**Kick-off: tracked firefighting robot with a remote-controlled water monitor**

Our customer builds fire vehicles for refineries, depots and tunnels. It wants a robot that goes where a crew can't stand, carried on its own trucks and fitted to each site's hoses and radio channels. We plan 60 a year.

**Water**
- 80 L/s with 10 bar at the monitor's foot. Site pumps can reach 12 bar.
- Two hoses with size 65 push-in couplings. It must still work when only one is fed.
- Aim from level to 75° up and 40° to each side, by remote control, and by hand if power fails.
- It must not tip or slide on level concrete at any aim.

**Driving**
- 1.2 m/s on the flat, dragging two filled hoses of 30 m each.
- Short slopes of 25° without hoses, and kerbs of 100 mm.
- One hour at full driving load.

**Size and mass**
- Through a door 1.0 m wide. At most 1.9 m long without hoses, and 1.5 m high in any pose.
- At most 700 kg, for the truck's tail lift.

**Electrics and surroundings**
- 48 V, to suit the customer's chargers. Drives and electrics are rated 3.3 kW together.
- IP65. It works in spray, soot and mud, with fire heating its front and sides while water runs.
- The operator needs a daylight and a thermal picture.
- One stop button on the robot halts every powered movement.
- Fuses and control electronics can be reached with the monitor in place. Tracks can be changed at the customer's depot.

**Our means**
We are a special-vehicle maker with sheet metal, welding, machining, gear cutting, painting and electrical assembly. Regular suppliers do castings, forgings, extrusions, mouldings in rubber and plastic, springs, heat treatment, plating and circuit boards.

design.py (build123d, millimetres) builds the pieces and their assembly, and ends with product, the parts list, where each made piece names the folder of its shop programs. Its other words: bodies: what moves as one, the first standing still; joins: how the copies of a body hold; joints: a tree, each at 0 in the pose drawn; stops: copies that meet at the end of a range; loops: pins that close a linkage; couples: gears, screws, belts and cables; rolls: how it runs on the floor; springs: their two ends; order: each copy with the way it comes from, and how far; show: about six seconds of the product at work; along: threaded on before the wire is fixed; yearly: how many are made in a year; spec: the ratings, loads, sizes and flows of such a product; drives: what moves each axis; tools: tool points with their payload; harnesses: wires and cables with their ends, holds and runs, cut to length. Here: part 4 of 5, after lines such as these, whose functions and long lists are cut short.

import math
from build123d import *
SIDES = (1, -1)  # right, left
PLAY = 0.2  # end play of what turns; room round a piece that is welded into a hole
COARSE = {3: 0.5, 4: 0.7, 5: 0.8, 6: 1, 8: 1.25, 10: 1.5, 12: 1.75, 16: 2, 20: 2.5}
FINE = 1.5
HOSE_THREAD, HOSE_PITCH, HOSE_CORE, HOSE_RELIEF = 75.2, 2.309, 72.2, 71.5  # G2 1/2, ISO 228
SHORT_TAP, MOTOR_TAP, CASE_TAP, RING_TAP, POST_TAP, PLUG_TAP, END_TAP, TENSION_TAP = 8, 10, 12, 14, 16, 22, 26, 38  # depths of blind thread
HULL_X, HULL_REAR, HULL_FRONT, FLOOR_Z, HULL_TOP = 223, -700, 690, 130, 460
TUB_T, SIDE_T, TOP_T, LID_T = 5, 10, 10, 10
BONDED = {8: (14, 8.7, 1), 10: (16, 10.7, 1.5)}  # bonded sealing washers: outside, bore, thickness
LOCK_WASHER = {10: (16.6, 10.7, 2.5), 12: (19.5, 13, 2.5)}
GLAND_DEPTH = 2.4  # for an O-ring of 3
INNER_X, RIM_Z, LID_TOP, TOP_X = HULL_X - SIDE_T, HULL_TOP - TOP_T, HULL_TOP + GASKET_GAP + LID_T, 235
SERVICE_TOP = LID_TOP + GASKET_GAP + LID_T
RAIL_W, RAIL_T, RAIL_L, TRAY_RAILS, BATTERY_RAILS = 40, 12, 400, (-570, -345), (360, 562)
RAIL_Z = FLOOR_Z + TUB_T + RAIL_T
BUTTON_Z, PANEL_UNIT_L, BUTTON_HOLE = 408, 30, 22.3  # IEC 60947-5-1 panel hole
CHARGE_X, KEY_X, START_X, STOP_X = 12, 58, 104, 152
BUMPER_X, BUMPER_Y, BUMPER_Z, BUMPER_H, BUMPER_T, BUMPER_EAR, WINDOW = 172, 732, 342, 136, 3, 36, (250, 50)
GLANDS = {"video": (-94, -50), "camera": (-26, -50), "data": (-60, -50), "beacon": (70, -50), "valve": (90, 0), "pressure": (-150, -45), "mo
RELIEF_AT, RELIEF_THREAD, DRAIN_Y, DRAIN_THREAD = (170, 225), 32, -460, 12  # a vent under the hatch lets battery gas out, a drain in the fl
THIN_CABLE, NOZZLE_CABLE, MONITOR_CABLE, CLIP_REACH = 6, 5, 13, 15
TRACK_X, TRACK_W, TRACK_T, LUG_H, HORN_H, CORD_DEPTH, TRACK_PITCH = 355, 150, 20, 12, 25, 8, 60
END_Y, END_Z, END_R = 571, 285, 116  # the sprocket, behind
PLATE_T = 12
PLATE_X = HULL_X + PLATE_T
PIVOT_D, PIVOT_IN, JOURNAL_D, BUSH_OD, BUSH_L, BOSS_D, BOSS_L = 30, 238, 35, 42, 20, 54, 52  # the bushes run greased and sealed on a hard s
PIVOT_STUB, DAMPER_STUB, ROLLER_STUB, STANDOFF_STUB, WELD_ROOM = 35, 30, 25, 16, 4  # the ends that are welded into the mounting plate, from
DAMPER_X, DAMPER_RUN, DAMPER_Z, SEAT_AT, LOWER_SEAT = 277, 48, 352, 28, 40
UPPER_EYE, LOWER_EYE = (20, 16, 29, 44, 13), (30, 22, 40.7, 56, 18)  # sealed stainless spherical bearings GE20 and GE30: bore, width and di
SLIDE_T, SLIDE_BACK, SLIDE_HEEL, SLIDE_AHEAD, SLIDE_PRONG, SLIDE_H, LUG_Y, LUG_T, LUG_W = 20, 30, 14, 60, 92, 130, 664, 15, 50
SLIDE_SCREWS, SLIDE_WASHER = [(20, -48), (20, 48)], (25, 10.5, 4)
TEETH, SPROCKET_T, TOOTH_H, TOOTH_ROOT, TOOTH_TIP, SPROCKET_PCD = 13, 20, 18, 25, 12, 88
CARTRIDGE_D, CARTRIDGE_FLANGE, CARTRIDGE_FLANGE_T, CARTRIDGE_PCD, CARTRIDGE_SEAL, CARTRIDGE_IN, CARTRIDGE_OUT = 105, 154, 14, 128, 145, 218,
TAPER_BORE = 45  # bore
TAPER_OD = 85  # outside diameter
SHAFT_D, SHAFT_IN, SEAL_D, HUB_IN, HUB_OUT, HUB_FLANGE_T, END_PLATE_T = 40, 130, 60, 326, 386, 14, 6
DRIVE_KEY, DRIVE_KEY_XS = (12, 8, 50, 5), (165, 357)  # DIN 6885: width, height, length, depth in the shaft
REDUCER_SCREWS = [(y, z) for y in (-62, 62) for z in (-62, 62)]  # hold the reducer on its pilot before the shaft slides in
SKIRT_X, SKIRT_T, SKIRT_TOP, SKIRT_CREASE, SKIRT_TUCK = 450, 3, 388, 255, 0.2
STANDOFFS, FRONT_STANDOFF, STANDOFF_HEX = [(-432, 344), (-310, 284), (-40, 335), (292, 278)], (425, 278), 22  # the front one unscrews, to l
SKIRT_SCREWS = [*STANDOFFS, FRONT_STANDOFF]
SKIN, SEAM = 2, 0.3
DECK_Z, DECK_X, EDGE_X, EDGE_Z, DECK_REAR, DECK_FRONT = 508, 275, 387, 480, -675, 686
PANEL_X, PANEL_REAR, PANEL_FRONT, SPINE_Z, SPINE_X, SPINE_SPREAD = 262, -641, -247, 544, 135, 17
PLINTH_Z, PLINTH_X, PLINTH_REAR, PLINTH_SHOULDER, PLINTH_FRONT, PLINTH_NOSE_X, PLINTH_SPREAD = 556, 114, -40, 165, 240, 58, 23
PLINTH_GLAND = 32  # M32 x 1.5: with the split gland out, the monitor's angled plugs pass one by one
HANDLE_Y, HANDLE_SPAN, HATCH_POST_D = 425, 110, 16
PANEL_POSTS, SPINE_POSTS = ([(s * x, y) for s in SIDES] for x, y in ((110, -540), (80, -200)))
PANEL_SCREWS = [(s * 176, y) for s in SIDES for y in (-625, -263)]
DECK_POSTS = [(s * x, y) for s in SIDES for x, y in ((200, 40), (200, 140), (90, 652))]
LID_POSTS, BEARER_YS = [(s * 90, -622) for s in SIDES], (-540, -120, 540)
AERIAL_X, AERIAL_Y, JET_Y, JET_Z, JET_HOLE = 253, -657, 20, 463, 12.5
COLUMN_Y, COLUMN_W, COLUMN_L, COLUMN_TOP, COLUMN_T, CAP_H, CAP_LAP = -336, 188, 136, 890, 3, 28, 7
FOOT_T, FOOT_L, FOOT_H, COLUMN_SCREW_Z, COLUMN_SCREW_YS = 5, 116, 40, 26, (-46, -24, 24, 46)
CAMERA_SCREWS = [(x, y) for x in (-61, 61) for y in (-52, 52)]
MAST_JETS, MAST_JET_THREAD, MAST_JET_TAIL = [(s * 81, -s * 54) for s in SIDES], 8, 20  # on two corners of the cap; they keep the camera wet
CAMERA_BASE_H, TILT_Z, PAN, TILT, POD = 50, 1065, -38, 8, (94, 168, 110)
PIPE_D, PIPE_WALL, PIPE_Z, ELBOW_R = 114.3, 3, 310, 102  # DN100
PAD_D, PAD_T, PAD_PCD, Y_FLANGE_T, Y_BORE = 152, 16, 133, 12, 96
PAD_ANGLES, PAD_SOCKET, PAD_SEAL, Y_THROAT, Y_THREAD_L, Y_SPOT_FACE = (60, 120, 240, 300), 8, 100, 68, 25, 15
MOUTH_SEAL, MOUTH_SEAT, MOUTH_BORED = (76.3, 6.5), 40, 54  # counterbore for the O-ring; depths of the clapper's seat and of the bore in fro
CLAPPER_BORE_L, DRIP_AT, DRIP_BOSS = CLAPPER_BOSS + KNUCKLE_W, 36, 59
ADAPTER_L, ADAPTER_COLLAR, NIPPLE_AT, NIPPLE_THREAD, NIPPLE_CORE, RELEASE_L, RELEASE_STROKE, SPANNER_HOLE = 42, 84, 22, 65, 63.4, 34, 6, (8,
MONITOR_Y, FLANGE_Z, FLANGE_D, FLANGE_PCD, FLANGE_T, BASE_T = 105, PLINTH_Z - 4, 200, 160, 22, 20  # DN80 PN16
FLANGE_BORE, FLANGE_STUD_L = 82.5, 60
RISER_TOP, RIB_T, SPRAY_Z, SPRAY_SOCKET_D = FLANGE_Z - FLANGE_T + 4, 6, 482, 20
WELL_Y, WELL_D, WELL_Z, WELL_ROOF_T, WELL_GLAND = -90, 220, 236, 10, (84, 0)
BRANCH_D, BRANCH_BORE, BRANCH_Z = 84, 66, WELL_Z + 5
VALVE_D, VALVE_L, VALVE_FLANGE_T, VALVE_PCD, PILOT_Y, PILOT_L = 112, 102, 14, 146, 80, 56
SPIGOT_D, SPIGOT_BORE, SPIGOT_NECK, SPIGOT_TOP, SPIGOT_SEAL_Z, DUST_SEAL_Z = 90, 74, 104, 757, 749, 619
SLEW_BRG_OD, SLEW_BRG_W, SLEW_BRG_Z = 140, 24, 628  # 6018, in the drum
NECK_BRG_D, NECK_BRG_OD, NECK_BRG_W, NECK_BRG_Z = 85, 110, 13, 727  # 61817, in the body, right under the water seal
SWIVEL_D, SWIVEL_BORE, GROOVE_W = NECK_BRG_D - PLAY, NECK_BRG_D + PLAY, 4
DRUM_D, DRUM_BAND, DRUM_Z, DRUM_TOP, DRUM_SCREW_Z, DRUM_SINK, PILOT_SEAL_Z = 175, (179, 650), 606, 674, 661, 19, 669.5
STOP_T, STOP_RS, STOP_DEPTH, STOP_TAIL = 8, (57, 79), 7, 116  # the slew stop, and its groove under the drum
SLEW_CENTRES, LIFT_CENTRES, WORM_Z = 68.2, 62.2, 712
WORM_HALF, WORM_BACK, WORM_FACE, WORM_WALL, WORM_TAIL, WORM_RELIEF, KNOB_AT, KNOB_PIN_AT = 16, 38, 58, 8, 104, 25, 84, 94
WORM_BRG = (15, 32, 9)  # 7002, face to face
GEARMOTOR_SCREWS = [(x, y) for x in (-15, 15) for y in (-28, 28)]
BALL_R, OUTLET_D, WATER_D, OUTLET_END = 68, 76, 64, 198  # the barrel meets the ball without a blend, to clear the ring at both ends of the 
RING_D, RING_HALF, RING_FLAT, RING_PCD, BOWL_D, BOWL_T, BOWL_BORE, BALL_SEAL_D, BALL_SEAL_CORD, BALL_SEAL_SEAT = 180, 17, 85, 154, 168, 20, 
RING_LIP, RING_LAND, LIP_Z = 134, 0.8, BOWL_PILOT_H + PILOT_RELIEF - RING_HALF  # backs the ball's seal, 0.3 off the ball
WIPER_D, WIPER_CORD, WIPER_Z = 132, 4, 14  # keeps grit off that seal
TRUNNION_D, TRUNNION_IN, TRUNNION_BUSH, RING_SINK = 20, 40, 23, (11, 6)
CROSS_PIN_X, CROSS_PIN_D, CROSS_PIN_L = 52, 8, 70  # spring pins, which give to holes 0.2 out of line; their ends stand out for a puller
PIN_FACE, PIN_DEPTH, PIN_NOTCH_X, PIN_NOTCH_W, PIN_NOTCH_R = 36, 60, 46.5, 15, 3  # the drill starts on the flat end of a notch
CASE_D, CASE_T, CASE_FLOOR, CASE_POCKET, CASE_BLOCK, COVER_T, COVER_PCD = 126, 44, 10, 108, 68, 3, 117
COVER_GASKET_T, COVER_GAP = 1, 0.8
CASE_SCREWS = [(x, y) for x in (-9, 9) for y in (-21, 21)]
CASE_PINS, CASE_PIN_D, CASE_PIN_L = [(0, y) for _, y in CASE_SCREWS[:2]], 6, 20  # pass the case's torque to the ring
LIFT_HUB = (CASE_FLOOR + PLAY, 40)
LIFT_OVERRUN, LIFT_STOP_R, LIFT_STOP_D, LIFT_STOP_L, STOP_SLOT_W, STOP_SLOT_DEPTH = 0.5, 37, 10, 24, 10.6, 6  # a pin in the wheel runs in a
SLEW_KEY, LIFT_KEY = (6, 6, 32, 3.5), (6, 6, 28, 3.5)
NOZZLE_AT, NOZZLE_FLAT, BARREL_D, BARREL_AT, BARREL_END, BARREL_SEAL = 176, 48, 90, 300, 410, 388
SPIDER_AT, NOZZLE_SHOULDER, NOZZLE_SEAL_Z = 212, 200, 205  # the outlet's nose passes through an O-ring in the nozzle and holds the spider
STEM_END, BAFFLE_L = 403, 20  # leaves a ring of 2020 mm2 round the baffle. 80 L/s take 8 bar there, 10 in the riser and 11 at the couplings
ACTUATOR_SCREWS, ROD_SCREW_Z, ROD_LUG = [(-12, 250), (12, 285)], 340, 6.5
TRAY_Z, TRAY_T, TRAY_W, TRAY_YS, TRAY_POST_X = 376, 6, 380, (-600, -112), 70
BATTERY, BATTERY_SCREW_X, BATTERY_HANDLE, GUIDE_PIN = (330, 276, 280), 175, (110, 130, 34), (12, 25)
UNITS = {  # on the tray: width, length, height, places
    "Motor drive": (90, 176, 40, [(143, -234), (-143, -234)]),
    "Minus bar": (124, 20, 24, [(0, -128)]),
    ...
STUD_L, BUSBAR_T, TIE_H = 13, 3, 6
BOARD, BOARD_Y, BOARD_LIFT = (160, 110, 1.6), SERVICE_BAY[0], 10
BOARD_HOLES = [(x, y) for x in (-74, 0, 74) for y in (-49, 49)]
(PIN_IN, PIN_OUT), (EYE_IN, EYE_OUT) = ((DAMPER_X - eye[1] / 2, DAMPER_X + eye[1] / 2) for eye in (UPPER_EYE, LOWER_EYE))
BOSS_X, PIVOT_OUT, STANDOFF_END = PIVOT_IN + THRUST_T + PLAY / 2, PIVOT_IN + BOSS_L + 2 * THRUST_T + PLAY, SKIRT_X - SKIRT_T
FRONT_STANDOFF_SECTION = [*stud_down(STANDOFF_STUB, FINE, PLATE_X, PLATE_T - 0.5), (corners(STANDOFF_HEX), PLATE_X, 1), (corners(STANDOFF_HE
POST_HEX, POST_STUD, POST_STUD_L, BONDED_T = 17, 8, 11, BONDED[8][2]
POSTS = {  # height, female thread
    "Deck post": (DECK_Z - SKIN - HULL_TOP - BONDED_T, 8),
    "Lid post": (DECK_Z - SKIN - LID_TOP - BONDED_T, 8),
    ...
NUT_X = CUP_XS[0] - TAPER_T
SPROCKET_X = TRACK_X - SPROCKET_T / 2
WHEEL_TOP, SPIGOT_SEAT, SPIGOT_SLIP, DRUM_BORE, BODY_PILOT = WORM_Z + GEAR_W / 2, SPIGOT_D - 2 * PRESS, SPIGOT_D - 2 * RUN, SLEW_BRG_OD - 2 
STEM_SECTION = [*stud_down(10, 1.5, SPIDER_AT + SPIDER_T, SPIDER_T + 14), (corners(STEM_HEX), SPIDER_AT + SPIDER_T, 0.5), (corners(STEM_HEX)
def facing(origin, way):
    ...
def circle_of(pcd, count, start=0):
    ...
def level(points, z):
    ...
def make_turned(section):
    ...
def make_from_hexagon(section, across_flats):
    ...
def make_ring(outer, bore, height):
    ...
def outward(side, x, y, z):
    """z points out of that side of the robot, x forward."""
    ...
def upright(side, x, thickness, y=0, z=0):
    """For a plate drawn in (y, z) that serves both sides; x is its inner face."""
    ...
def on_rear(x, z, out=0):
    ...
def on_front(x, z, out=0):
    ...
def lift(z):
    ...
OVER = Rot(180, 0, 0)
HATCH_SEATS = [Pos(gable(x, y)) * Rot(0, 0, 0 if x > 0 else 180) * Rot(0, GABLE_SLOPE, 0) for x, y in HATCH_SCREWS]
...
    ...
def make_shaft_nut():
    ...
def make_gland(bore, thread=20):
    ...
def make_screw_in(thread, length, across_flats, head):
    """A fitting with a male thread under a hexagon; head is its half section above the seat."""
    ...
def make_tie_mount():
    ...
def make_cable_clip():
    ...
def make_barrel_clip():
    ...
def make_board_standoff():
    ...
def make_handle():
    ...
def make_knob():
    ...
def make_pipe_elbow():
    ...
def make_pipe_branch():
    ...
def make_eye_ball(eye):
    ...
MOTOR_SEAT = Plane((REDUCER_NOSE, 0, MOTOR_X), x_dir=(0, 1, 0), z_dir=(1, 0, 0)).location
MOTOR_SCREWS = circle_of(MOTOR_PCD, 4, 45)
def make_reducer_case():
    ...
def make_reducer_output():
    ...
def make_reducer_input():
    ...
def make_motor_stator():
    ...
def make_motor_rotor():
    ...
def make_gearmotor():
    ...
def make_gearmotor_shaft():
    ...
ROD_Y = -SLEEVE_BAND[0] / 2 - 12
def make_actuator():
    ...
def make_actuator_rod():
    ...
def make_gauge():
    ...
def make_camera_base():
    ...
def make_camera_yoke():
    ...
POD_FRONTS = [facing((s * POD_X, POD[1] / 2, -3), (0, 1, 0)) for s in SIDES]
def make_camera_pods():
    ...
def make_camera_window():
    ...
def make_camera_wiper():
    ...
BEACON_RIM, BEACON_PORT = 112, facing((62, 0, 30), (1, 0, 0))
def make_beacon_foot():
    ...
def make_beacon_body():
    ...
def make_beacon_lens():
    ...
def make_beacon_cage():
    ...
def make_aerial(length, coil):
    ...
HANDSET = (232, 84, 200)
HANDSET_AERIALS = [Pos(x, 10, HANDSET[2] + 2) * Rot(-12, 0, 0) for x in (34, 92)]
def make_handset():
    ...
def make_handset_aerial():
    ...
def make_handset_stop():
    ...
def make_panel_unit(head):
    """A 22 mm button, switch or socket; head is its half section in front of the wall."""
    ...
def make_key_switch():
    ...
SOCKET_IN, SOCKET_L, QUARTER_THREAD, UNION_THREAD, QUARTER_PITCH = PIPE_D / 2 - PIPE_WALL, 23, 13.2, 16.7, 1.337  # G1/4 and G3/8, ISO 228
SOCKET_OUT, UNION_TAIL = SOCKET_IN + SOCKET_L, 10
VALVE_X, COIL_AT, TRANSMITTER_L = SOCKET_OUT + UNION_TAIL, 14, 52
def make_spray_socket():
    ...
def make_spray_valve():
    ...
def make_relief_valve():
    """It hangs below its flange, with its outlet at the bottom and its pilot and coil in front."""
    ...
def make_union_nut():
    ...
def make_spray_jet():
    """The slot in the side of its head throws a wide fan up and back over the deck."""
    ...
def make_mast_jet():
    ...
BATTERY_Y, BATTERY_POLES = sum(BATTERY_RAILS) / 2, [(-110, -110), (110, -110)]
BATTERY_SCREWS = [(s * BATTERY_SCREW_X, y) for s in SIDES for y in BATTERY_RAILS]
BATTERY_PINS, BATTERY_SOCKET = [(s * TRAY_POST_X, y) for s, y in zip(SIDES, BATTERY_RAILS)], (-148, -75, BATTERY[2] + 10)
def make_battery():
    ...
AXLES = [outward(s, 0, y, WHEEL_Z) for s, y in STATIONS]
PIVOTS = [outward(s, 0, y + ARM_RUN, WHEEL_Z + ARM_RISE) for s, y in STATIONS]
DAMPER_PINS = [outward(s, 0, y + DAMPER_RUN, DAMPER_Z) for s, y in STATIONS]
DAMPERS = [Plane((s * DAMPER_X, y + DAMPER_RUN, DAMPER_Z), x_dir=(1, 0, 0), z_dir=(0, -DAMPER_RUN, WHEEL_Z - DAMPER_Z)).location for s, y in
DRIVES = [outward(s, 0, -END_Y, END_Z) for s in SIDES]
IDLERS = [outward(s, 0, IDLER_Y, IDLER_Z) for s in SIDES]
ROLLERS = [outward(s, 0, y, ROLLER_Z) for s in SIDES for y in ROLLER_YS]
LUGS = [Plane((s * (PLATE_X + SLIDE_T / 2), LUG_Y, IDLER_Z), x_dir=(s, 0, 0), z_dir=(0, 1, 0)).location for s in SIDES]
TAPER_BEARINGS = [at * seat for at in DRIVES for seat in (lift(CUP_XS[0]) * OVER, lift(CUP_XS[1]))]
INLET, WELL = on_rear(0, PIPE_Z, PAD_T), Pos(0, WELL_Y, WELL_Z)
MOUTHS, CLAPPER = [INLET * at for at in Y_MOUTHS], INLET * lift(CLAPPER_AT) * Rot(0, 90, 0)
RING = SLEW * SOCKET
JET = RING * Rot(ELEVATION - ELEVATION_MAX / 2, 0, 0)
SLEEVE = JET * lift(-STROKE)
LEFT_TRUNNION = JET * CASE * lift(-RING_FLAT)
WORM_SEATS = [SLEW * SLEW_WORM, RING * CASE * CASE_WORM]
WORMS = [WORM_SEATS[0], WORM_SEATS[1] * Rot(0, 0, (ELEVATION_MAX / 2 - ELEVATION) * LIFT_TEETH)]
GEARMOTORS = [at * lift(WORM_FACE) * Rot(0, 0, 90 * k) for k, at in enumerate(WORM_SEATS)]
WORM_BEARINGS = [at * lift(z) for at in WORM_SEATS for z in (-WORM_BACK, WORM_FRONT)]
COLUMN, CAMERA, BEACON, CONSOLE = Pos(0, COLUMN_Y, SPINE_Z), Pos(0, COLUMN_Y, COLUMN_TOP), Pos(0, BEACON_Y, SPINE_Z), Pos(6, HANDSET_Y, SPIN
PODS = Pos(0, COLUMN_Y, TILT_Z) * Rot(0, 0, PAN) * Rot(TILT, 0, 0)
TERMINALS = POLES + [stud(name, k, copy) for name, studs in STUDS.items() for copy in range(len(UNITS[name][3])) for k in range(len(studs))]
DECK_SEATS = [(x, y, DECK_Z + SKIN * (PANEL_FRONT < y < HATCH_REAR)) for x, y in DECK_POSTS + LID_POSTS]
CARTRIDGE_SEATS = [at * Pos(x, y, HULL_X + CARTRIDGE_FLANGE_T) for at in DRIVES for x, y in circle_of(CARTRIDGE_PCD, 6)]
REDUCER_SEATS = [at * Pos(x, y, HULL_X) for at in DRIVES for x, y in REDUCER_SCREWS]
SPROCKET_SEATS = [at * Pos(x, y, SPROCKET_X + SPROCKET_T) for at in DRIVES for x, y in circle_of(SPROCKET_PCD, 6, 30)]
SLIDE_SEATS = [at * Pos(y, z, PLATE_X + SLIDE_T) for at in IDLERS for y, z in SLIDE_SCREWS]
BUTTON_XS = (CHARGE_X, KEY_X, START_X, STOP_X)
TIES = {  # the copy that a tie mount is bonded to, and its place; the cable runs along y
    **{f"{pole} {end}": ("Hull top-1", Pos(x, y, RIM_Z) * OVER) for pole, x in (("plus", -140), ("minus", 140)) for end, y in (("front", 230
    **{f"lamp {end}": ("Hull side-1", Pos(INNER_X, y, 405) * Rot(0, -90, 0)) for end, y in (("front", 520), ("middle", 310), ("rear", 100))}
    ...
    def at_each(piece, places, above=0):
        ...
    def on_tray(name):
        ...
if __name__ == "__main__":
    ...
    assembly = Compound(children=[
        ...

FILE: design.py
        *at_each(make_spring(), [at * lift(SEAT_AT) for at in DAMPERS]),  # Spring
        *at_each(make_eye_ball(UPPER_EYE), DAMPER_PINS, DAMPER_X),  # Upper ball
        *at_each(make_eye_ball(LOWER_EYE), AXLES, DAMPER_X),  # Lower ball
        *at_each(make_ring(*SLIDE_WASHER), DAMPER_PINS, PIN_OUT),  # Damper washer
        *at_each(make_bolt(10, 20), DAMPER_PINS, PIN_OUT + SLIDE_WASHER[2]),  # Damper bolt
        *at_each(make_circlip(PIVOT_D), PIVOTS, PIVOT_OUT),  # Pin circlip
        *at_each(make_roller_stub(), ROLLERS),  # Roller stub
        *at_each(make_return_roller(), [at * lift(TRACK_X) for at in ROLLERS]),  # Return roller
        *at_each(make_idler_slide(), [at * lift(PLATE_X) for at in IDLERS]),  # Idler slide
        *at_each(make_idler_axle(), IDLERS),  # Idler axle
        *at_each(make_idler(), [at * lift(TRACK_X) for at in IDLERS]),  # Idler
        *at_each(make_ring(*SLIDE_WASHER), SLIDE_SEATS),  # Slide washer
        *at_each(make_bolt(10, 35), SLIDE_SEATS, SLIDE_WASHER[2]),  # Slide bolt
        *at_each(make_tension_lug(), LUGS),  # Tension lug
        *at_each(make_cap_screw(10, 60), [at * lift(LUG_T) for at in LUGS]),  # Tension screw

        *at_each(make_cartridge(), DRIVES),  # Cartridge
        *at_each(make_o_ring(CARTRIDGE_SEAL, 3), DRIVES, HULL_X + GLAND_DEPTH / 2),  # Cartridge O-ring
        *at_each(make_ring(*BONDED[10]), CARTRIDGE_SEATS),  # Cartridge washer
        *at_each(make_cap_screw(10, 40), CARTRIDGE_SEATS, BONDED[10][2]),  # Cartridge screw
        *at_each(make_taper_outer_ring(), TAPER_BEARINGS),  # Taper bearing outer ring
        *at_each(make_taper_inner_ring(), TAPER_BEARINGS),  # Taper bearing inner ring
        *at_each(make_ring(TAPER_OD, SEAL_D, 8), [at * lift(CARTRIDGE_OUT - 9) for at in DRIVES]),  # Shaft seal
        *at_each(make_drive_shaft(), DRIVES),  # Drive shaft
        *at_each(make_shaft_nut(), [at * lift(NUT_X - 10) for at in DRIVES]),  # Shaft nut
        *at_each(make_key(DRIVE_KEY), [at * Pos(SHAFT_D / 2, 0, x) for at in DRIVES for x in DRIVE_KEY_XS]),  # Drive key
        *at_each(make_sprocket_hub(), DRIVES),  # Sprocket hub
        *at_each(make_sprocket(), [upright(s, SPROCKET_X, SPROCKET_T, -END_Y, END_Z) for s in SIDES]),  # Sprocket
        *at_each(make_ring(*LOCK_WASHER[10]), SPROCKET_SEATS),  # Sprocket lock washer
        *at_each(make_cap_screw(10, 35), SPROCKET_SEATS, LOCK_WASHER[10][2]),  # Sprocket screw
        *at_each(make_end_plate(), DRIVES, HUB_OUT),  # End plate
        *at_each(make_ring(*LOCK_WASHER[12]), DRIVES, HUB_OUT + END_PLATE_T),  # End lock washer
        *at_each(make_bolt(12, 30), DRIVES, HUB_OUT + END_PLATE_T + LOCK_WASHER[12][2]),  # End bolt
        *at_each(make_reducer_case(), DRIVES),  # Reducer case
        *at_each(make_reducer_output(), DRIVES),  # Reducer output
        *at_each(make_reducer_input(), [at * MOTOR_SEAT for at in DRIVES]),  # Reducer input
        *at_each(make_motor_stator(), [at * MOTOR_SEAT for at in DRIVES]),  # Track motor stator
        *at_each(make_motor_rotor(), [at * MOTOR_SEAT for at in DRIVES]),  # Track motor rotor
        *at_each(make_cap_screw(8, 25), [at * MOTOR_SEAT * Pos(x, y, 12) for at in DRIVES for x, y in MOTOR_SCREWS]),  # Motor screw
        *at_each(make_cap_screw(8, 25), REDUCER_SEATS, BONDED_T),  # Reducer screw
        *at_each(make_skirt_standoff(), [outward(s, 0, y, z) for s in SIDES for y, z in STANDOFFS]),  # Skirt standoff
        *at_each(make_front_standoff(), [outward(s, 0, *FRONT_STANDOFF) for s in SIDES]),  # Front standoff
        Pos() * make_right_skirt(),  # Right skirt-1
        Pos() * make_left_skirt(),  # Left skirt-1
        *at_each(make_button_screw(6, 16), [outward(s, SKIRT_X, y, z) for s in SIDES for y, z in SKIRT_SCREWS]),  # Skirt screw

        *at_each(make_deck_post(), level(DECK_POSTS, HULL_TOP), BONDED_T),  # Deck post
        *at_each(make_lid_post(), level(LID_POSTS, LID_TOP), BONDED_T),  # Lid post
        *at_each(make_column_post(), level(COLUMN_POSTS, LID_TOP), BONDED_T),  # Column post
        *at_each(make_panel_post(), level(PANEL_POSTS + SPINE_POSTS, SERVICE_TOP), BONDED_T),  # Panel post
        Pos() * make_deck(),  # Deck-1
        Pos() * make_right_valance(),  # Right valance-1
        Pos() * make_left_valance(),  # Left valance-1
        Pos() * make_nose(),  # Nose-1
        Pos() * make_tail(),  # Tail-1
        Pos() * make_tail_cowl(),  # Tail cowl-1

        on_cowl((EDGE_Z + SPINE_Z) / 2) * make_name_plate(),  # Name plate-1
        Pos() * make_spine(),  # Spine-1
        Pos() * make_plinth(),  # Plinth-1
        *at_each(make_side_panel(), [lift(DECK_Z), lift(DECK_Z + SKIN) * Rot(0, 180, 0)]),  # Side panel
        *at_each(make_button_screw(8, 16), DECK_SEATS + level(COLUMN_POSTS, SPINE_Z + FOOT_T)),  # Deck screw
        Pos() * make_rear_panel(),  # Rear panel-1
        Pos() * make_hatch(),  # Hatch-1
        Pos() * make_hatch_hood(),  # Hatch hood-1
        *at_each(make_hatch_post(), [at * lift(-SKIN) for at in HATCH_SEATS]),  # Hatch post
        *at_each(make_button_screw(6, 10), [*level(PANEL_SCREWS, DECK_Z + SKIN), *HATCH_SEATS, *level(PANEL_POSTS + SPINE_POSTS, SPINE_Z)]),  # Panel screw
        *at_each(make_clinch_nut(), [Pos(p) * OVER for p in level(PANEL_SCREWS, DECK_Z - SKIN) + level(PANEL_NUTS, SPINE_Z - SKIN)] + [CAMERA * Pos(x, y, -COLUMN_T) * OVER for x, y in CAMERA_SCREWS]),  # Clinch nut
        HANDLE * make_handle(),  # Handle-1
        *at_each(make_nut(6, 5.2), [HANDLE * Pos(s * HANDLE_SPAN / 2, 0, -SKIN) * OVER for s in SIDES]),  # Handle nut
        *at_each(make_column_foot(), [COLUMN * Rot(0, 0, a) for a in (0, 180)]),  # Column foot
        *at_each(make_column_half(), [COLUMN * Rot(0, 0, a) for a in (0, 180)]),  # Column half
        CAMERA * make_column_cap(),  # Column cap-1
        *at_each(make_mast_jet(), [CAMERA * Pos(p) for p in MAST_JETS]),  # Mast jet
        *at_each(make_nut(MAST_JET_THREAD, 4), [CAMERA * Pos(x, y, -COLUMN_T) * OVER for x, y in MAST_JETS]),  # Mast jet nut
        *at_each(make_button_screw(5, 8), [COLUMN * outward(s, COLUMN_W / 2, y, COLUMN_SCREW_Z) for s in SIDES for y in COLUMN_SCREW_YS]),  # Column screw
        CAMERA * make_camera_base(),  # Camera base-1
        CAMERA * Rot(0, 0, PAN) * make_camera_yoke(),  # Camera yoke-1
        PODS * make_camera_pods(),  # Camera pods-1
        *at_each(make_camera_window(), [PODS * at for at in POD_FRONTS]),  # Camera window
        PODS * POD_FRONTS[0] * Rot(0, 0, 60) * make_camera_wiper(),  # Camera wiper-1
        *at_each(make_cap_screw(6, 16), [at * Pos(x, y, 8) for at, screws in ((CAMERA, CAMERA_SCREWS), (BEACON, BEACON_SCREWS)) for x, y in screws]),  # Foot screw
        BEACON * make_beacon_foot(),  # Beacon foot-1
        BEACON * make_beacon_body(),  # Beacon body-1
        BEACON * make_beacon_lens(),  # Beacon lens-1
        BEACON * make_beacon_cage(),  # Beacon cage-1
        BEACON * BEACON_PORT * make_from_hexagon([(0, 0), (28, 0), (28, 6), (20, 6), (20, 12), (28, 12), (28, 22, 4), (0, 22)], 24),  # Beacon gland-1
        Pos(AERIAL_X, AERIAL_Y, DECK_Z) * make_aerial(740, 500),  # Data aerial-1
        Pos(-AERIAL_X, AERIAL_Y, DECK_Z) * make_aerial(420, 345),  # Video aerial-1
        *at_each(make_nut(16, 8), [Pos(s * AERIAL_X, AERIAL_Y, DECK_Z - SKIN) * OVER for s in SIDES]),  # Aerial nut
        CONSOLE * make_handset(),  # Handset-1
        *at_each(make_handset_aerial(), [CONSOLE * at for at in HANDSET_AERIALS]),  # Handset aerial
        CONSOLE * facing((70, -HANDSET[1] / 2, HANDSET[2] / 2 - 46), (0, -1, 0)) * make_handset_stop(),  # Handset button-1

        Plane((0, MONITOR_Y - ELBOW_R, PIPE_Z), x_dir=(0, 0, -1), z_dir=(0, -1, 0)).location * make_main_pipe(),  # Main pipe-1
        Pos(0, WELL_Y, BRANCH_Z) * make_pipe_branch(),  # Pipe branch-1
        Pos(0, WELL_Y, FLOOR_Z) * make_well_tube(),  # Well tube-1
        WELL * make_well_roof(),  # Well roof-1
        WELL * lift(-GLAND_DEPTH / 2) * make_o_ring(PAD_SEAL, 3),  # Valve O-ring-1
        WELL * make_relief_valve(),  # Relief valve-1
        *at_each(make_cap_screw(10, 25), [WELL * Pos(x, y, -VALVE_FLANGE_T) * OVER for x, y in VALVE_SCREWS]),  # Valve screw
        Pos(0, MONITOR_Y, PIPE_Z + ELBOW_R) * make_pipe_elbow(),  # Pipe elbow-1
        Pos(0, MONITOR_Y, PIPE_Z + ELBOW_R) * make_riser(),  # Riser-1
        Pos(0, MONITOR_Y, FLANGE_Z - FLANGE_T) * make_riser_flange(),  # Riser flange-1
        *at_each(make_pedestal_rib(), [Pos(0, MONITOR_Y, HULL_TOP) * Rot(0, 0, a) * Rot(90, 0, 0) * lift(-RIB_T / 2) for a in range(45, 360, 90)]),  # Pedestal rib
        on_rear(0, PIPE_Z) * make_inlet_pad(),  # Inlet pad-1
        INLET * lift(-GLAND_DEPTH / 2) * make_o_ring(PAD_SEAL, 3),  # Inlet O-ring-1
        INLET * make_y_inlet(),  # Y inlet-1
        *at_each(make_cap_screw(8, 25), [INLET * Pos(x, y, Y_FLANGE_T) for x, y in PAD_SCREWS]),  # Inlet screw
        CLAPPER * make_clapper(),  # Clapper-1
        INLET * CLAPPER_SEAT * make_ring(*BONDED[8]),  # Clapper washer-1
        INLET * CLAPPER_SEAT * lift(0.5 - CLAPPER_BORE_L) * make_dowel(6, 60),  # Clapper pin-1
        INLET * CLAPPER_SEAT * lift(BONDED_T) * make_bolt(8, 20),  # Clapper plug-1
        INLET * DRIP_SEAT * make_screw_in(DRAIN_THREAD, 10, 17, [(DRAIN_THREAD, 8), (14, 8), (14, 20, 1), (0, 20)]),  # Drip valve-1
        *at_each(make_o_ring(71, 3), MOUTHS, GROOVE_W / 2 - MOUTH_SEAL[1]),  # Adapter O-ring
        *at_each(make_inlet_adapter(), MOUTHS),  # Inlet adapter
        *at_each(make_hose_coupling(), MOUTHS),  # Hose coupling
        *at_each(make_release_ring(), MOUTHS, ADAPTER_L),  # Release ring
        outward(-1, SOCKET_IN, MONITOR_Y, SPRAY_Z) * make_ring(SPRAY_SOCKET_D - PLAY, QUARTER_THREAD, SOCKET_L),  # Sensor socket-1
        outward(-1, SOCKET_OUT, MONITOR_Y, SPRAY_Z) * make_screw_in(QUARTER_THREAD, 12, 22, [(QUARTER_THREAD, 10), (21, 10), (21, 44, 2), (12, 44), (12, TRANSMITTER_L), (0, TRANSMITTER_L)]),  # Pressure sensor-1
        outward(1, SOCKET_IN, MONITOR_Y, SPRAY_Z) * make_spray_socket(),  # Spray socket-1
        outward(1, SOCKET_OUT, MONITOR_Y, SPRAY_Z) * make_union_nut(),  # Union nut-1
        Pos(VALVE_X, MONITOR_Y, SPRAY_Z) * make_spray_valve(),  # Spray valve-1
        *at_each(make_spray_jet(), [outward(s, EDGE_X, JET_Y, JET_Z) * Rot(0, 0, 90 - 90 * s) for s in SIDES]),  # Spray jet
        *at_each(make_nut(12, 6), [outward(s, EDGE_X - SKIN, JET_Y, JET_Z) * OVER for s in SIDES]),  # Jet nut

        SLEW * lift(FLANGE_Z) * make_base_flange(),  # Base flange-1
        *at_each(make_stud(16, FLANGE_STUD_L), [SLEW * Pos(x, y, FLANGE_Z - FLANGE_T + FLANGE_STUD_L) for x, y in FLANGE_HOLES]),  # Flange stud
        *at_each(make_nut(16, 14.8), [SLEW * Pos(x, y, FLANGE_Z + BASE_T) for x, y in FLANGE_HOLES]),  # Flange nut
        SLEW * make_spigot(),  # Spigot-1
        SLEW * Rot(0, 0, -90) * Rot(90, 0, 0) * lift(-STOP_T / 2) * make_slew_stop(),  # Slew stop-1
        SLEW * lift(FLANGE_Z - GLAND_DEPTH / 2) * make_o_ring(PAD_SEAL, 3),  # Flange O-ring-1
        SLEW * lift(DUST_SEAL_Z) * make_o_ring(99, 3),  # Dust O-ring-1
        SLEW * lift(PILOT_SEAL_Z) * make_o_ring(145, 3),  # Drum O-ring-1
        SLEW * lift(SPIGOT_SEAL_Z) * make_o_ring(83, 3),  # Swivel O-ring-1
        JET * lift(BARREL_SEAL) * make_o_ring(85, 3),  # Sleeve O-ring-1
        SLEW * lift(SLEW_BRG_Z) * make_ring(112, SPIGOT_D, SLEW_BRG_W),  # Slew bearing inner ring-1
        SLEW * lift(SLEW_BRG_Z) * make_ring(SLEW_BRG_OD, 112.2, SLEW_BRG_W),  # Slew bearing outer ring-1
        SLEW * lift(NECK_BRG_Z) * make_neck_race(NECK_BRG_D, 94),  # Neck bearing inner ring-1
        SLEW * lift(NECK_BRG_Z) * make_neck_race(NECK_BRG_OD, 94 + PLAY),  # Neck bearing outer ring-1
        SLEW * make_drum(),  # Drum-1
        SLEW * lift(WORM_Z) * make_slew_wheel(),  # Slew wheel-1
        SLEW * Pos(SPIGOT_D / 2, 0, SLEW_KEY_Z) * make_key(SLEW_KEY),  # Slew key-1
        SLEW * lift(WHEEL_TOP) * make_circlip(SPIGOT_D),  # Spigot circlip-1
        SLEW * make_monitor_body(),  # Monitor body-1
        *at_each(make_drum_screw(), [SLEW * at * lift(-0.55) for at in DRUM_SEATS]),  # Drum screw
        SLEW * GAUGE * make_gauge(),  # Pressure gauge-1
        *at_each(make_screw_in(6, 5, 7, [(6, 3), (4.5, 6), (6.5, 8), (4, 11), (0, 11)]), [SLEW * GREASE_SEAT] + [at * lift(BOSS_X) * BOSS_NIPPLE for at in PIVOTS]),  # Grease nipple
        *at_each(make_worm(), WORMS),  # Worm
        *at_each(make_ring(20.4, WORM_BRG[0], WORM_BRG[2]), WORM_BEARINGS),  # Worm bearing inner ring
        *at_each(make_ring(WORM_BRG[1], 20.6, WORM_BRG[2]), WORM_BEARINGS),  # Worm bearing outer ring
        *at_each(make_worm_seal(), WORM_SEATS, -WORM_BACK - WORM_WALL),  # Worm seal
        GEARMOTORS[0] * make_gearmotor(),  # Gearmotor-1
        WORMS[0] * lift(WORM_FACE) * make_gearmotor_shaft(),  # Gearmotor shaft-1
        GEARMOTORS[1] * make_gearmotor(),  # Lift gearmotor-1
        WORMS[1] * lift(WORM_FACE) * make_gearmotor_shaft(),  # Lift gearmotor shaft-1
        *at_each(make_cap_screw(5, 16), [at * Pos(x, y, 8) for at in GEARMOTORS for x, y in GEARMOTOR_SCREWS]),  # Gearmotor screw
        *at_each(make_knob(), [at * lift(-KNOB_AT) * OVER for at in WORMS]),  # Knob
        *at_each(make_dowel(4, 20), [at * facing((-10, 0, -KNOB_PIN_AT), (1, 0, 0)) for at in WORMS]),  # Knob pin
        RING * lift(LIP_Z - (BALL_SEAL_CORD + PLAY) / 2) * make_o_ring(131, BALL_SEAL_CORD),  # Ball seal-1
        RING * make_trunnion_ring(),  # Trunnion ring-1
        RING * lift(WIPER_Z) * make_o_ring(WIPER_D, WIPER_CORD),  # Ball wiper-1
        *at_each(make_cap_screw(6, 40), [RING * Pos(x, y, RING_HALF - 6) for x, y in RING_SCREWS]),  # Ring screw
        RING * facing((RING_FLAT, 0, 0), (-1, 0, 0)) * make_trunnion_bush(15),  # Short bush-1
        RING * CASE * lift(-16) * make_trunnion_bush(25),  # Long bush-1
        JET * make_outlet(),  # Outlet-1
        LEFT_TRUNNION * OVER * make_trunnion(),  # Trunnion-1
        LEFT_TRUNNION * make_drive_trunnion(),  # Drive trunnion-1
        *at_each(make_spring_pin(CROSS_PIN_D, CROSS_PIN_L), [JET * at * lift(1 - PIN_DEPTH) for at in PIN_SEATS]),  # Cross pin
        RING * CASE * make_gear_case(),  # Gear case-1
        *at_each(make_button_screw(6, 20), [RING * CASE * Pos(x, y, CASE_FLOOR) for x, y in CASE_SCREWS]),  # Case screw
        *at_each(make_spring_pin(CASE_PIN_D, CASE_PIN_L), [RING * CASE * Pos(x, y, CASE_FLOOR - CASE_PIN_L) for x, y in CASE_PINS]),  # Case pin
        LEFT_TRUNNION * Pos(0, LIFT_STOP_R, RING_FLAT + CASE_FLOOR - STOP_SLOT_DEPTH + 1) * make_spring_pin(LIFT_STOP_D, LIFT_STOP_L),  # Stop pin-1
        LEFT_TRUNNION * lift(RING_FLAT + CASE_T / 2) * make_elevation_wheel(),  # Elevation wheel-1
        *at_each(make_key(LIFT_KEY), [LEFT_TRUNNION * Rot(0, 0, a) * Pos(TRUNNION_D / 2, 0, LIFT_KEY_X) for a in (0, 180)]),  # Elevation key
        LEFT_TRUNNION * lift(RING_FLAT + LIFT_HUB[1]) * make_circlip(TRUNNION_D),  # Shaft circlip-1
        RING * CASE * lift(CASE_T) * make_cover_gasket(),  # Cover gasket-1
        RING * CASE * lift(CASE_T + COVER_GAP) * make_gear_cover(),  # Gear cover-1
        *at_each(make_button_screw(4, 10), [RING * CASE * Pos(x, y, CASE_T + COVER_GAP + COVER_T) for x, y in COVER_SCREWS]),  # Cover screw
        JET * make_nozzle_body(),  # Nozzle body-1
        JET * lift(NOZZLE_SEAL_Z) * make_o_ring(69, 3),  # Nozzle O-ring-1
        JET * NOZZLE_LOCK * lift(16) * make_set_screw(6, 16),  # Nozzle set screw-1
        JET * lift(SPIDER_AT) * make_spider(),  # Spider-1
        JET * make_baffle_stem(),  # Baffle stem-1
        *at_each(make_lock_nut(10, 8.4, 11.4), [JET * lift(SPIDER_AT) * OVER, JET * lift(STEM_END + BAFFLE_L)]),  # Stem nut
        JET * make_baffle(),  # Baffle-1
        SLEEVE * make_pattern_sleeve(),  # Pattern sleeve-1
        JET * make_actuator(),  # Nozzle actuator-1
        SLEEVE * make_actuator_rod(),  # Actuator rod-1
        *at_each(make_cap_screw(5, 45), [JET * facing((x, -NOZZLE_FLAT - 38, z), (0, -1, 0)) for x, z in ACTUATOR_SCREWS]),  # Actuator screw
        SLEEVE * facing((0, ROD_Y - ROD_LUG, ROD_SCREW_Z), (0, -1, 0)) * make_cap_screw(6, 25),  # Rod screw-1

        Pos(0, BATTERY_Y, RAIL_Z) * make_battery(),  # Battery-1
        *at_each(make_cap_screw(8, 16), level(BATTERY_SCREWS, RAIL_Z + 5)),  # Battery screw
        *at_each(make_turned([(0, -10), (8, -10), (8, 0), (GUIDE_PIN[0], 0), (GUIDE_PIN[0], 10), (2, GUIDE_PIN[1]), (0, GUIDE_PIN[1])]), level(BATTERY_PINS, RAIL_Z)),  # Battery pin
        *at_each(make_tray_post(), level(TRAY_POSTS, RAIL_Z)),  # Tray post
        lift(TRAY_Z - TRAY_T) * make_tray(),  # Tray-1
        *at_each(make_button_screw(6, 16), level(TRAY_POSTS, TRAY_Z)),  # Tray screw
        *on_tray("Motor drive"),  # Motor drive
        *on_tray("Minus bar"),  # Minus bar
        *on_tray("Fuse block"),  # Fuse block
        *on_tray("Contactor"),  # Contactor
        *on_tray("Converter"),  # Converter
        *on_tray("Radio"),  # Radio
        *at_each(make_cap_screw(5, 8), level(UNIT_SCREWS, TRAY_Z + 3)),  # Unit screw
        lift(TRAY_Z + UNITS["Contactor"][2]) * make_busbar(),  # Busbar-1
        *at_each(make_nut(8, 6.8), [Pos(p) * lift(BUSBAR_T) for p in TERMINALS]),  # Terminal nut
        *at_each(make_board_standoff(), [(x, BOARD_Y + y, TRAY_Z) for x, y in BOARD_HOLES]),  # Board standoff
        Pos(0, BOARD_Y, TRAY_Z + BOARD_LIFT) * make_control_board(),  # Control board-1
        *at_each(make_cap_screw(3, 6), [(x, BOARD_Y + y, TRAY_Z + BOARD_LIFT + BOARD[2]) for x, y in BOARD_HOLES]),  # Board screw
        on_rear(CHARGE_X, BUTTON_Z) * make_panel_unit([(32, 0), (32, 6), (28, 6), (28, 22, 2), (0, 22)]),  # Charging socket-1
        on_rear(KEY_X, BUTTON_Z) * make_key_switch(),  # Key switch-1
        on_rear(START_X, BUTTON_Z) * make_panel_unit([(30, 0), (30, 14, 2), (24, 14), (24, 22, 2), (0, 22)]),  # Start button-1
        on_rear(STOP_X, BUTTON_Z) * make_panel_unit([(29.5, 0), (29.5, 11), (22, 11), (22, 20), (40, 20), (40, 39, 6), (0, 39)]),  # Stop button-1
        *at_each(make_nut(22, 6, 27), [*(on_rear(x, BUTTON_Z, -TUB_T) * OVER for x in BUTTON_XS), on_front(0, BUMPER_Z, -TUB_T) * OVER]),  # Panel nut
        *at_each(make_gland(THIN_CABLE), [(*at, HULL_TOP) for name, at in GLANDS.items() if name != "monitor"] + [WELL * Pos(*WELL_GLAND, WELL_ROOF_T)]),  # Cable gland
        Pos(*GLANDS["monitor"], HULL_TOP) * make_gland(MONITOR_CABLE),  # Monitor gland-1
        Pos(*GLANDS["monitor"], PLINTH_Z) * make_gland(MONITOR_CABLE, PLINTH_GLAND),  # Plinth gland-1
        Pos(*GLANDS["monitor"], PLINTH_Z - SKIN) * OVER * make_ring(PLINTH_GLAND + 8, PLINTH_GLAND, 7),  # Gland nut-1
        *at_each(make_tie_mount(), [place for _, place in TIES.values()]),  # Tie mount
        SLEW * BODY_CLIP * make_cable_clip(),  # Cable clip-1
        SLEW * BODY_CLIP * lift(2) * make_cap_screw(5, 8),  # Clip screw-1
        JET * BARREL_CLIP * make_barrel_clip(),  # Barrel clip-1
    ])


# The product

def of(name, count=1, group=0):
    """The names of one group of so many copies."""
    return [f"{name}-{group * count + k + 1}" for k in range(count)]


def one(name, index=0):
    return f"{name}-{index + 1}"


def spot(place, x=0, y=0, z=0):
    return [round(v, 3) for v in (place * Pos(x, y, z)).position]


def aim(place, x=0, y=0, z=1):
    return [round(v, 6) for v in (place * Pos(x, y, z)).position - place.position]


def threads(male, d, pitch, start, end, places=(Pos(),)):
    places = [p if isinstance(p, Location) else Pos(p) for p in places]
    return [{"male": male, "d": d, "pitch": pitch, "from": spot(p, z=start), "to": spot(p, z=end)} for p in places]


RED, SILVER, BLACK, WHITE, HULL_GREY = "#d8141e paint", "#c4c8cc paint", "#17181a paint", "#eceeea paint", "#2a2d31 paint"
S235, S355, DC01, STAINLESS, ALU, ALU_SHEET, CAST_ALU = ("mild steel S235", "structural steel S355", "steel DC01", "stainless steel 304", "aluminium 6061-T6",
                                                         "aluminium 5052-H32", "aluminium A356")
MADE = {  # material, finish, coat: pieces
    (S235, HULL_GREY, "paint"): "Hull tub, Hull side, Hull top, Floor rail, Tow boss, Bumper boss, Thread cap, Deck bearer, Pedestal rib, Rear lid, Front lid, Service lid, Fuse lid, Hatch post, Mounting plate, Tension lug",
    (S235, BLACK, "powder"): "Bumper",
    (S235, "zinc steel", "zinc"): "Column foot, End plate",
    (S355, "zinc steel", "zinc"): "Axle collar, Bearing spacer, Axle washer",
    (S355, HULL_GREY, "paint"): "Pivot pin, Damper pin, Roller stub, Skirt standoff",
    (S355, BLACK, "paint"): "Swing arm, Arm boss, Wheel axle, Idler slide, Idler axle, Cartridge",
    ("steel C45", "zinc steel", "zinc"): "Sprocket hub",
    ("free-cutting steel 11SMnPb30", "zinc steel", "zinc"): "Deck post, Lid post, Column post, Panel post, Tray post, Front standoff",
    ("alloy steel 42CrMo4", "blackened steel", "phosphate"): "Drive shaft, Worm",
    ("wear steel 450 HB", BLACK, "paint"): "Sprocket",
    ("spring steel", BLACK, "powder"): "Spring",
    (DC01, RED, "paint"): "Deck, Right valance, Left valance, Nose, Tail, Tail cowl, Spine, Plinth, Side panel",
    (DC01, SILVER, "paint"): "Rear panel, Hatch, Hatch hood",
    (DC01, "#d9dadc paint", "paint"): "Column half, Column cap",
    (ALU_SHEET, SILVER, "powder"): "Right skirt, Left skirt",
    (ALU_SHEET, "aluminium", None): "Tray",
    (ALU_SHEET, "aluminium", "anodise"): "Name plate",
    (ALU_SHEET, "#6a7076 anodised aluminium", "hard anodise"): "Clapper",
    (ALU_SHEET, RED, "powder"): "Gear cover",
    (ALU, "#d9d6cc paint", "powder"): "Road wheel",
    (ALU, "aluminium", "hard anodise"): "Idler, Return roller",
    (ALU, "#1b1c1e anodised aluminium", "hard anodise"): "Drum, Trunnion ring, Nozzle body, Pattern sleeve, Baffle, Spider",
    (ALU, "#6a7076 anodised aluminium", "hard anodise"): "Inlet adapter, Hose coupling, Release ring",
    (ALU, "#c8141e anodised aluminium", "hard anodise"): "Outlet",
    (ALU, RED, "powder"): "Gear case",
    (CAST_ALU, RED, "powder"): "Monitor body, Y inlet",
    (STAINLESS, "stainless steel", "passivate"): "Main pipe, Well tube, Well roof, Riser, Riser flange, Baffle stem",
    ("stainless steel 420", "stainless steel", "passivate"): "Trunnion, Drive trunnion, Pivot sleeve",
    (STAINLESS, BLACK, "paint"): "Base flange, Spigot, Slew stop, Inlet pad",
    ("phosphor bronze", "bronze", None): "Slew wheel, Elevation wheel",
    ("copper", "tin", "tin"): "Busbar",
    ("rubber CR", "black rubber", None): "Tyre",
    ("rubber NBR", "black rubber", None): "Cover gasket",
    ("foam", "black rubber", None): "Rear gasket, Front gasket, Service gasket, Fuse gasket",
    ("FR4", "green", None): "Control board",
}
# Screws without a lock nut or lock washer go in with thread locker, gauge, sensor, drains and hose couplings with thread sealant; the 6205 are 2RS; none of it is drawn
STANDARD = {
    "Lid screw": "ISO4762 M8x25", "Reducer screw": "ISO4762 M8x25", "Bumper screw": "ISO7380 M8x20", "Plate screw": "ISO4762 M10x25", "Axle nut": "ISO7040 M16", "Slide bolt": "ISO4017 M10x35",
    "Damper bolt": "ISO4017 M10x20", "Tension screw": "ISO4762 M10x60", "Cartridge screw": "ISO4762 M10x40", "Sprocket screw": "ISO4762 M10x35", "End bolt": "ISO4017 M12x30", "Motor screw": "ISO4762 M8x25",
    "Skirt screw": "ISO7380 M6x16", "Deck screw": "ISO7380 M8x16", "Panel screw": "ISO7380 M6x10", "Clinch nut": "CLINCH M6", "Handle nut": "ISO4032 M6",
    "Column screw": "ISO7380 M5x8", "Foot screw": "ISO4762 M6x16", "Aerial nut": "ISO4035 M16x1.5", "Inlet screw": "ISO4762 M8x25", "Jet nut": "ISO4035 M12x1",
    "Mast jet nut": "ISO4035 M8x1", "Valve screw": "ISO4762 M10x25", "Valve O-ring": "ORING 100x3",
    "Flange stud": "ROD M16x60", "Flange nut": "ISO4032 M16", "Clapper pin": "ISO2338 6x60", "Clapper plug": "ISO4017 M8x20",
    "Drum screw": "ISO10642 M8x30", "Gearmotor screw": "ISO4762 M5x16", "Knob pin": "ISO2338 4x20", "Ring screw": "ISO4762 M6x40",
    "Nozzle set screw": "ISO4026 M6x16", "Case screw": "ISO7380 M6x20", "Cover screw": "ISO7380 M4x10", "Stem nut": "ISO7040 M10", "Actuator screw": "ISO4762 M5x45",
    "Rod screw": "ISO4762 M6x25", "Battery screw": "ISO4762 M8x16", "Tray screw": "ISO7380 M6x16", "Unit screw": "ISO4762 M5x8", "Terminal nut": "ISO4032 M8",
    "Clip screw": "ISO4762 M5x8", "Board screw": "ISO4762 M3x6", "Cartridge O-ring": "ORING 145x3", "Inlet O-ring": "ORING 100x3",
    "Flange O-ring": "ORING 100x3", "Swivel O-ring": "ORING 83x3", "Sleeve O-ring": "ORING 85x3", "Dust O-ring": "ORING 99x3",
    "Drum O-ring": "ORING 145x3", "Adapter O-ring": "ORING 71x3", "Nozzle O-ring": "ORING 69x3", "Ball wiper": "ORING 132x4",
    "Wheel bearing inner ring": "BEARING 6205", "Wheel bearing outer ring": "BEARING 6205",
}
STEEL, BRASS, BLACK_PLASTIC = ("steel", "steel"), ("brass", "nickel-plated"), ("PA6", "black plastic")
BOUGHT = {  # as sold: its pieces with material, finish and grams
    "rubber track 150 x 60 x 53, flame-retardant, on steel cords and cores": {"Track": ("rubber", "black rubber", 26000)},
    "oil shock absorber with sealed stainless spherical bearing GE20, spring seat and bump stop, rod end M10": {
        "Damper body": ("steel", BLACK, 400), "Damper rod": ("steel", "chrome", 110), "Upper ball": ("stainless steel", "stainless steel", 35)},
    "shock absorber eye M10 with sealed stainless spherical bearing GE30 and spring seat": {"Damper eye": ("steel", BLACK, 250), "Lower ball": ("stainless steel", "stainless steel", 80)},
    "bonded sealing washer M8, 8.7 x 14 x 1, with a centring lip that keeps it on its screw": {"Bonded washer": ("steel", "zinc steel", 0.6)},
    "bonded sealing washer M10, 10.7 x 16 x 1.5": {"Cartridge washer": ("steel", "zinc steel", 1)},
    "stainless bonded sealing washer M8, 8.7 x 14 x 1": {"Clapper washer": ("stainless steel", "stainless steel", 0.6)},
    "steel spacer 8.4 x 12 x 4": {"Stop washer": ("steel", "zinc steel", 1.8)},
    "wedge lock washer pair M10, DIN 25201": {"Sprocket lock washer": ("steel", "zinc steel", 2)},
    "wedge lock washer pair M12, DIN 25201": {"End lock washer": ("steel", "zinc steel", 3)},
    "heavy washer DIN 7349 M10": {"Slide washer": ("steel", "zinc steel", 12)},
    "stainless heavy washer DIN 7349 M10": {"Damper washer": ("stainless steel", "stainless steel", 12)},
    "slotted spring pin ISO 8752 8 x 70, hardened stainless": {"Cross pin": ("stainless steel 420", "stainless steel", 16)},
    "slotted spring pin ISO 8752 6 x 20, hardened stainless": {"Case pin": ("stainless steel 420", "stainless steel", 2.5)},
    "slotted spring pin ISO 8752 10 x 24, hardened stainless": {"Stop pin": ("stainless steel 420", "stainless steel", 9)},
    "O-ring 131 x 5, FKM in a seamless PTFE jacket": {"Ball seal": ("rubber FKM", "black rubber", 16)},
    "bronze bush 35 x 42 x 20 with grease grooves": {"Pivot bush": ("phosphor bronze", "bronze", 72)},
    "shaft seal 35 x 42 x 4, NBR, fitted lip outward so that grease purges it": {"Pivot seal": ("rubber NBR", "black rubber", 4)},

    "PTFE-lined bronze thrust washer 30 x 50 x 2": {"Thrust washer": ("phosphor bronze", "bronze", 20)},
    "PTFE-lined wrapped bronze bush 20 x 23 x 15": {"Short bush": ("phosphor bronze", "bronze", 12)},
    "PTFE-lined wrapped bronze bush 20 x 23 x 25": {"Long bush": ("phosphor bronze", "bronze", 20)},
    "stainless shaft circlip DIN 471 30 x 1.5": {"Pin circlip": ("stainless spring steel 301", "stainless steel", 3.3)},
    "shaft circlip DIN 471 20 x 1.2": {"Shaft circlip": ("spring steel", "blackened steel", 1.5)},
    "shaft circlip DIN 471 90 x 3": {"Spigot circlip": ("spring steel", "blackened steel", 45)},
    "taper roller bearing 30209, 45 x 85 x 20.75": {"Taper bearing outer ring": ("bearing steel 100Cr6", "steel", 160), "Taper bearing inner ring": ("bearing steel 100Cr6", "steel", 320)},
    "sealed deep groove ball bearing 6018-2RS, 90 x 140 x 24": {"Slew bearing outer ring": ("bearing steel 100Cr6", "steel", 680), "Slew bearing inner ring": ("bearing steel 100Cr6", "steel", 500)},
    "sealed stainless deep groove ball bearing 61817-2RS, 85 x 110 x 13": {"Neck bearing outer ring": ("stainless steel", "steel", 160), "Neck bearing inner ring": ("stainless steel", "steel", 120)},
    "sealed angular contact ball bearing 7002-2RS, 15 x 32 x 9": {"Worm bearing outer ring": ("bearing steel 100Cr6", "steel", 21), "Worm bearing inner ring": ("bearing steel 100Cr6", "steel", 10)},
    "grease nipple DIN 71412 A M6": {"Grease nipple": ("steel", "zinc steel", 3)},
    "rotary shaft seal 60 x 85 x 8, double lip, NBR": {"Shaft seal": ("rubber NBR", "black rubber", 40)},
    "rotary shaft seal 12 x 22 x 6, double lip, NBR": {"Worm seal": ("rubber NBR", "black rubber", 3)},
    "self-locking bearing nut KM9, M45 x 1.5": {"Shaft nut": (*STEEL, 120)},
    "parallel key DIN 6885 A 12 x 8 x 50": {"Drive key": (*STEEL, 36)},
    "parallel key DIN 6885 A 6 x 6 x 32": {"Slew key": (*STEEL, 9)},
    "parallel key DIN 6885 A 6 x 6 x 28": {"Elevation key": (*STEEL, 8)},
    "right-angle bevel planetary gearbox reducer 28:1, hollow shaft 40, 450 N m": {"Reducer case": ("cast iron", "grey paint", 11000), "Reducer output": (*STEEL, 1400), "Reducer input": (*STEEL, 430)},
    "brushless servo motor 130 mm, 48 V 1500 W, 3000 rpm, 4.8 N m, with encoder and 16 N m spring brake": {"Track motor stator": ("aluminium", BLACK, 9500), "Track motor rotor": (*STEEL, 900)},
    "sealed planetary gear motor 24 V 55 W, 80 rpm, 4.4 N m, with multi-turn absolute encoder": {"Gearmotor": ("aluminium", BLACK, 1200), "Gearmotor shaft": (*STEEL, 40)},
    "sealed planetary gear motor 24 V 55 W, 52 rpm, 6.8 N m, with multi-turn absolute encoder": {"Lift gearmotor": ("aluminium", BLACK, 1200), "Lift gearmotor shaft": (*STEEL, 40)},
    "sealed linear actuator 24 V 15 W, lead screw, 500 N, 25 mm stroke, with built-in end switches": {"Nozzle actuator": ("aluminium", BLACK, 620), "Actuator rod": ("stainless steel", "stainless steel", 70)},
    "explosion-proof pan-tilt camera head 24 V 45 W, daylight and thermal, with stepper motors, worm gears and slip ring": {
        "Camera base": ("aluminium", WHITE, 2000), "Camera yoke": ("aluminium", WHITE, 4200), "Camera pods": ("aluminium", WHITE, 5200), "Camera window": ("glass", "black plastic", 110),
        "Camera wiper": ("stainless steel", "stainless steel", 8)},
    "explosion-proof sounder beacon 24 V 10 W": {"Beacon foot": ("aluminium", BLACK, 440), "Beacon body": ("aluminium", "#cfdfd2 paint", 1700), "Beacon lens": ("glass", "#c8102e plastic", 450),
                                                 "Beacon cage": ("stainless steel", "stainless steel", 130), "Beacon gland": ("brass", "brass", 70)},
    "whip aerial 433 MHz on a bulkhead socket": {"Data aerial": ("stainless steel", "stainless steel", 170)},
    "whip aerial 1.4 GHz on a bulkhead socket": {"Video aerial": ("stainless steel", "stainless steel", 150)},
    "radio handset with screen and its own battery": {"Handset": ("ABS", "#7d8a94 plastic", 2200), "Handset aerial": ("ABS", "#eee4d4 plastic", 20), "Handset button": ("ABS", "red plastic", 15)},
    "lifting eye bolt DIN 580 M20": {"Tow eye": ("steel", "brass", 420)},
    "bridge handle 110 with two M6 studs": {"Handle": (*BLACK_PLASTIC, 80)},
    "star knob 63, bore 12, cross-drilled": {"Knob": (*BLACK_PLASTIC, 70)},
    "welding elbow DN100, 90 degrees, short radius, EN 10253": {"Pipe elbow": (STAINLESS, "stainless steel", 1330)},
    "welding saddle outlet DN65 on DN100": {"Pipe branch": (STAINLESS, "stainless steel", 310)},
    "pilot-operated relief valve DN65, Kv 75, self-draining, opens in 0.2 s: at 6 bar, or at 12 bar while its solenoid of 24 V 8 W is on, IP68": {"Relief valve": ("aluminium", "#6a7076 anodised aluminium", 2600)},
    "welding socket G1/4": {"Sensor socket": (STAINLESS, "stainless steel", 40)},
    "welding nipple G3/8, flat-faced": {"Spray socket": (STAINLESS, "stainless steel", 50)},
    "pressure sensor 0 to 16 bar, two-wire 4 to 20 mA, 24 V, G1/4, IP67": {"Pressure sensor": ("stainless steel 316", "stainless steel", 90)},
    "automatic drip valve M12 x 1.5, shuts above 0.3 bar": {"Drip valve": ("brass", "brass", 35)},
    "membrane vent M32 x 1.5 for battery cases, opens at 0.1 bar, IP67": {"Relief vent": ("aluminium", "aluminium", 60)},
    "flameproof breather drain M12 x 1.5, IP66": {"Hull drain": (*BRASS, 20)},
    "locating pin 12 with a cone and an M8 stud": {"Battery pin": (*STEEL, 18)},
    "solenoid water valve with G3/8 union nut and face seal, strainer and four push-in outlets, 24 V 8 W, 16 bar": {"Spray valve": ("brass", "brass", 380), "Union nut": ("brass", "brass", 30)},
    "bulkhead side-outlet fan spray jet, 150 degrees, M12 x 1, push-in 6": {"Spray jet": ("brass", BLACK, 50)},
    "bulkhead hollow cone mist jet, M8 x 1, push-in 4": {"Mast jet": (*BRASS, 20)},
    "back entry pressure gauge 40, 0 to 25 bar, M10 x 1": {"Pressure gauge": ("stainless steel", "chrome", 90)},
    "LED lamp bar 24 V 20 W with obstacle sensor": {"Lamp bar": ("aluminium", "#3a3d42 paint", 750)},
    "lithium battery 48 V 120 Ah, 13 cells in series, in a steel case with two lifting handles, BMS protection, thermistor, its own fuse, a remote main relay, and a fused charging port with a pilot relay": {
        "Battery": ("steel", "#27415f paint", 56000)},
    "brushless motor drive 48 V, 50 A, 100 A peak, CAN, with brake output": {"Motor drive": ("aluminium", "aluminium", 1100)},
    "insulated minus bar 150 A, three M8 studs and a screw terminal": {"Minus bar": (*BLACK_PLASTIC, 120)},
    "fuse block 58 V: main fuse 100 A, fused outlet 10 A": {"Fuse block": (*BLACK_PLASTIC, 260)},
    "contactor 200 A 48 V with precharge, coil 24 V 6 W": {"Contactor": (*BLACK_PLASTIC, 450)},
    "isolated DC-DC converter 48 V to 24 V 300 W": {"Converter": ("aluminium", "aluminium", 600)},
    "data and video radio 24 V 20 W, with CAN, and power over Ethernet for the camera": {"Radio": ("aluminium", BLACK, 450)},
    "hexagon standoff M3 x 10, male and female": {"Board standoff": (*BRASS, 2)},
    "charging socket 22 mm, 2 poles of 30 A and 2 pilot pins that mate last, IP67, with cap": {"Charging socket": ("brass", "brass", 110)},
    "key switch 22 mm, 1 NO": {"Key switch": ("zinc", "chrome", 80)},
    "push button 22 mm, green, 1 NO": {"Start button": ("PA6", "#2fa33a plastic", 40)},
    "flameproof emergency stop mushroom 22 mm, potted, 2 NC": {"Stop button": ("PA6", "#e8391c plastic", 60)},
    "panel nut M22 x 1.5": {"Panel nut": (*BRASS, 12)},
    "flameproof cable gland M20 x 1.5 for a cable of 6, IP68": {"Cable gland": (*BRASS, 45)},
    "flameproof barrier gland M20 x 1.5, potted round a bundle of 13, IP68": {"Monitor gland": (*BRASS, 42)},
    "split cable gland M32 x 1.5 for cables with plugs": {"Plinth gland": (*BLACK_PLASTIC, 28)},
    "bonded cable tie mount 20 x 20": {"Tie mount": (*BLACK_PLASTIC, 1)},
    "cushioned stainless cable clamp 13, M5": {"Cable clip": ("stainless steel", "black rubber", 8)},
    "stainless cable clamp 5 on a bonded stud base, with cap nut": {"Barrel clip": ("stainless steel", "stainless steel", 8)},
    "round weld nut M32 x 1.5": {"Gland nut": (S235, RED, 24)},
}
THREADS = {
    **{name: threads(True, POST_STUD, COARSE[POST_STUD], -POST_STUD_L, -2 * COARSE[POST_STUD]) for name in POSTS},
    "Front standoff": threads(True, STANDOFF_STUB, FINE, FRONT_STANDOFF_SECTION[0][1], PLATE_X - 2 * FINE), "Mounting plate": threads(False, STANDOFF_STUB, FINE, 0, PLATE_T, [FRONT_STANDOFF]),
    "Hull top": threads(False, 8, 1.25, 0, TOP_T, DECK_POSTS),
    "Rear lid": threads(False, 8, 1.25, 0, LID_T, LID_POSTS + COLUMN_POSTS),
    "Service lid": threads(False, 8, 1.25, 0, LID_T, PANEL_POSTS), "Fuse lid": threads(False, 8, 1.25, 0, LID_T, SPINE_POSTS),
    "Floor rail": threads(False, 8, 1.25, 0, RAIL_T, [(s * TRAY_POST_X, 0) for s in SIDES]),
    "Y inlet": threads(False, HOSE_THREAD, HOSE_PITCH, -Y_THREAD_L, -MOUTH_SEAL[1], Y_MOUTHS) + threads(False, 8, 1.25, -PLUG_TAP, 0, [CLAPPER_SEAT]),
    "Inlet adapter": threads(True, HOSE_THREAD, HOSE_PITCH, 1 - Y_THREAD_L, -MOUTH_SEAL[1]) + threads(False, NIPPLE_THREAD, FINE, NIPPLE_AT + 3, ADAPTER_L),
    "Riser flange": threads(False, 16, COARSE[16], 0, FLANGE_T, FLANGE_HOLES), "Hose coupling": threads(True, NIPPLE_THREAD, FINE, NIPPLE_AT, ADAPTER_L - 5),
    "Relief vent": threads(True, RELIEF_THREAD, FINE, -10, 0), "Hull drain": threads(True, DRAIN_THREAD, FINE, -TUB_T, 0), "Drip valve": threads(True, DRAIN_THREAD, FINE, -10, 0),
    "Grease nipple": threads(True, 6, 1, -5, 0), "Battery pin": threads(True, 8, 1.25, -10, 0),
    "Outlet": threads(True, HOSE_THREAD, HOSE_PITCH, NOZZLE_AT + 1, OUTLET_END), "Nozzle body": threads(False, HOSE_THREAD, HOSE_PITCH, NOZZLE_AT, NOZZLE_SHOULDER - 6),
    "Baffle stem": threads(True, 10, 1.5, STEM_END + 3, STEM_SECTION[-1][1]), "Baffle": threads(False, 10, 1.5, STEM_END, STEM_END + BAFFLE_L),
    "Shaft nut": threads(False, TAPER_BORE, FINE, 0, 10), "Tow eye": threads(True, 20, 2.5, -30, 0),
    "Reducer case": threads(False, 10, 1.5, INNER_X - 20, INNER_X, circle_of(CARTRIDGE_PCD, 6)) + threads(False, 8, 1.25, -18, 0, [MOTOR_SEAT * Pos(p) for p in MOTOR_SCREWS] + level(REDUCER_SCREWS, INNER_X)),
    **{name: threads(True, 16, FINE, -14, 0) for name in ("Data aerial", "Video aerial")},
    **{name: threads(True, 22, FINE, -16, 0) for name in ("Charging socket", "Key switch", "Start button", "Stop button", "Lamp bar")},
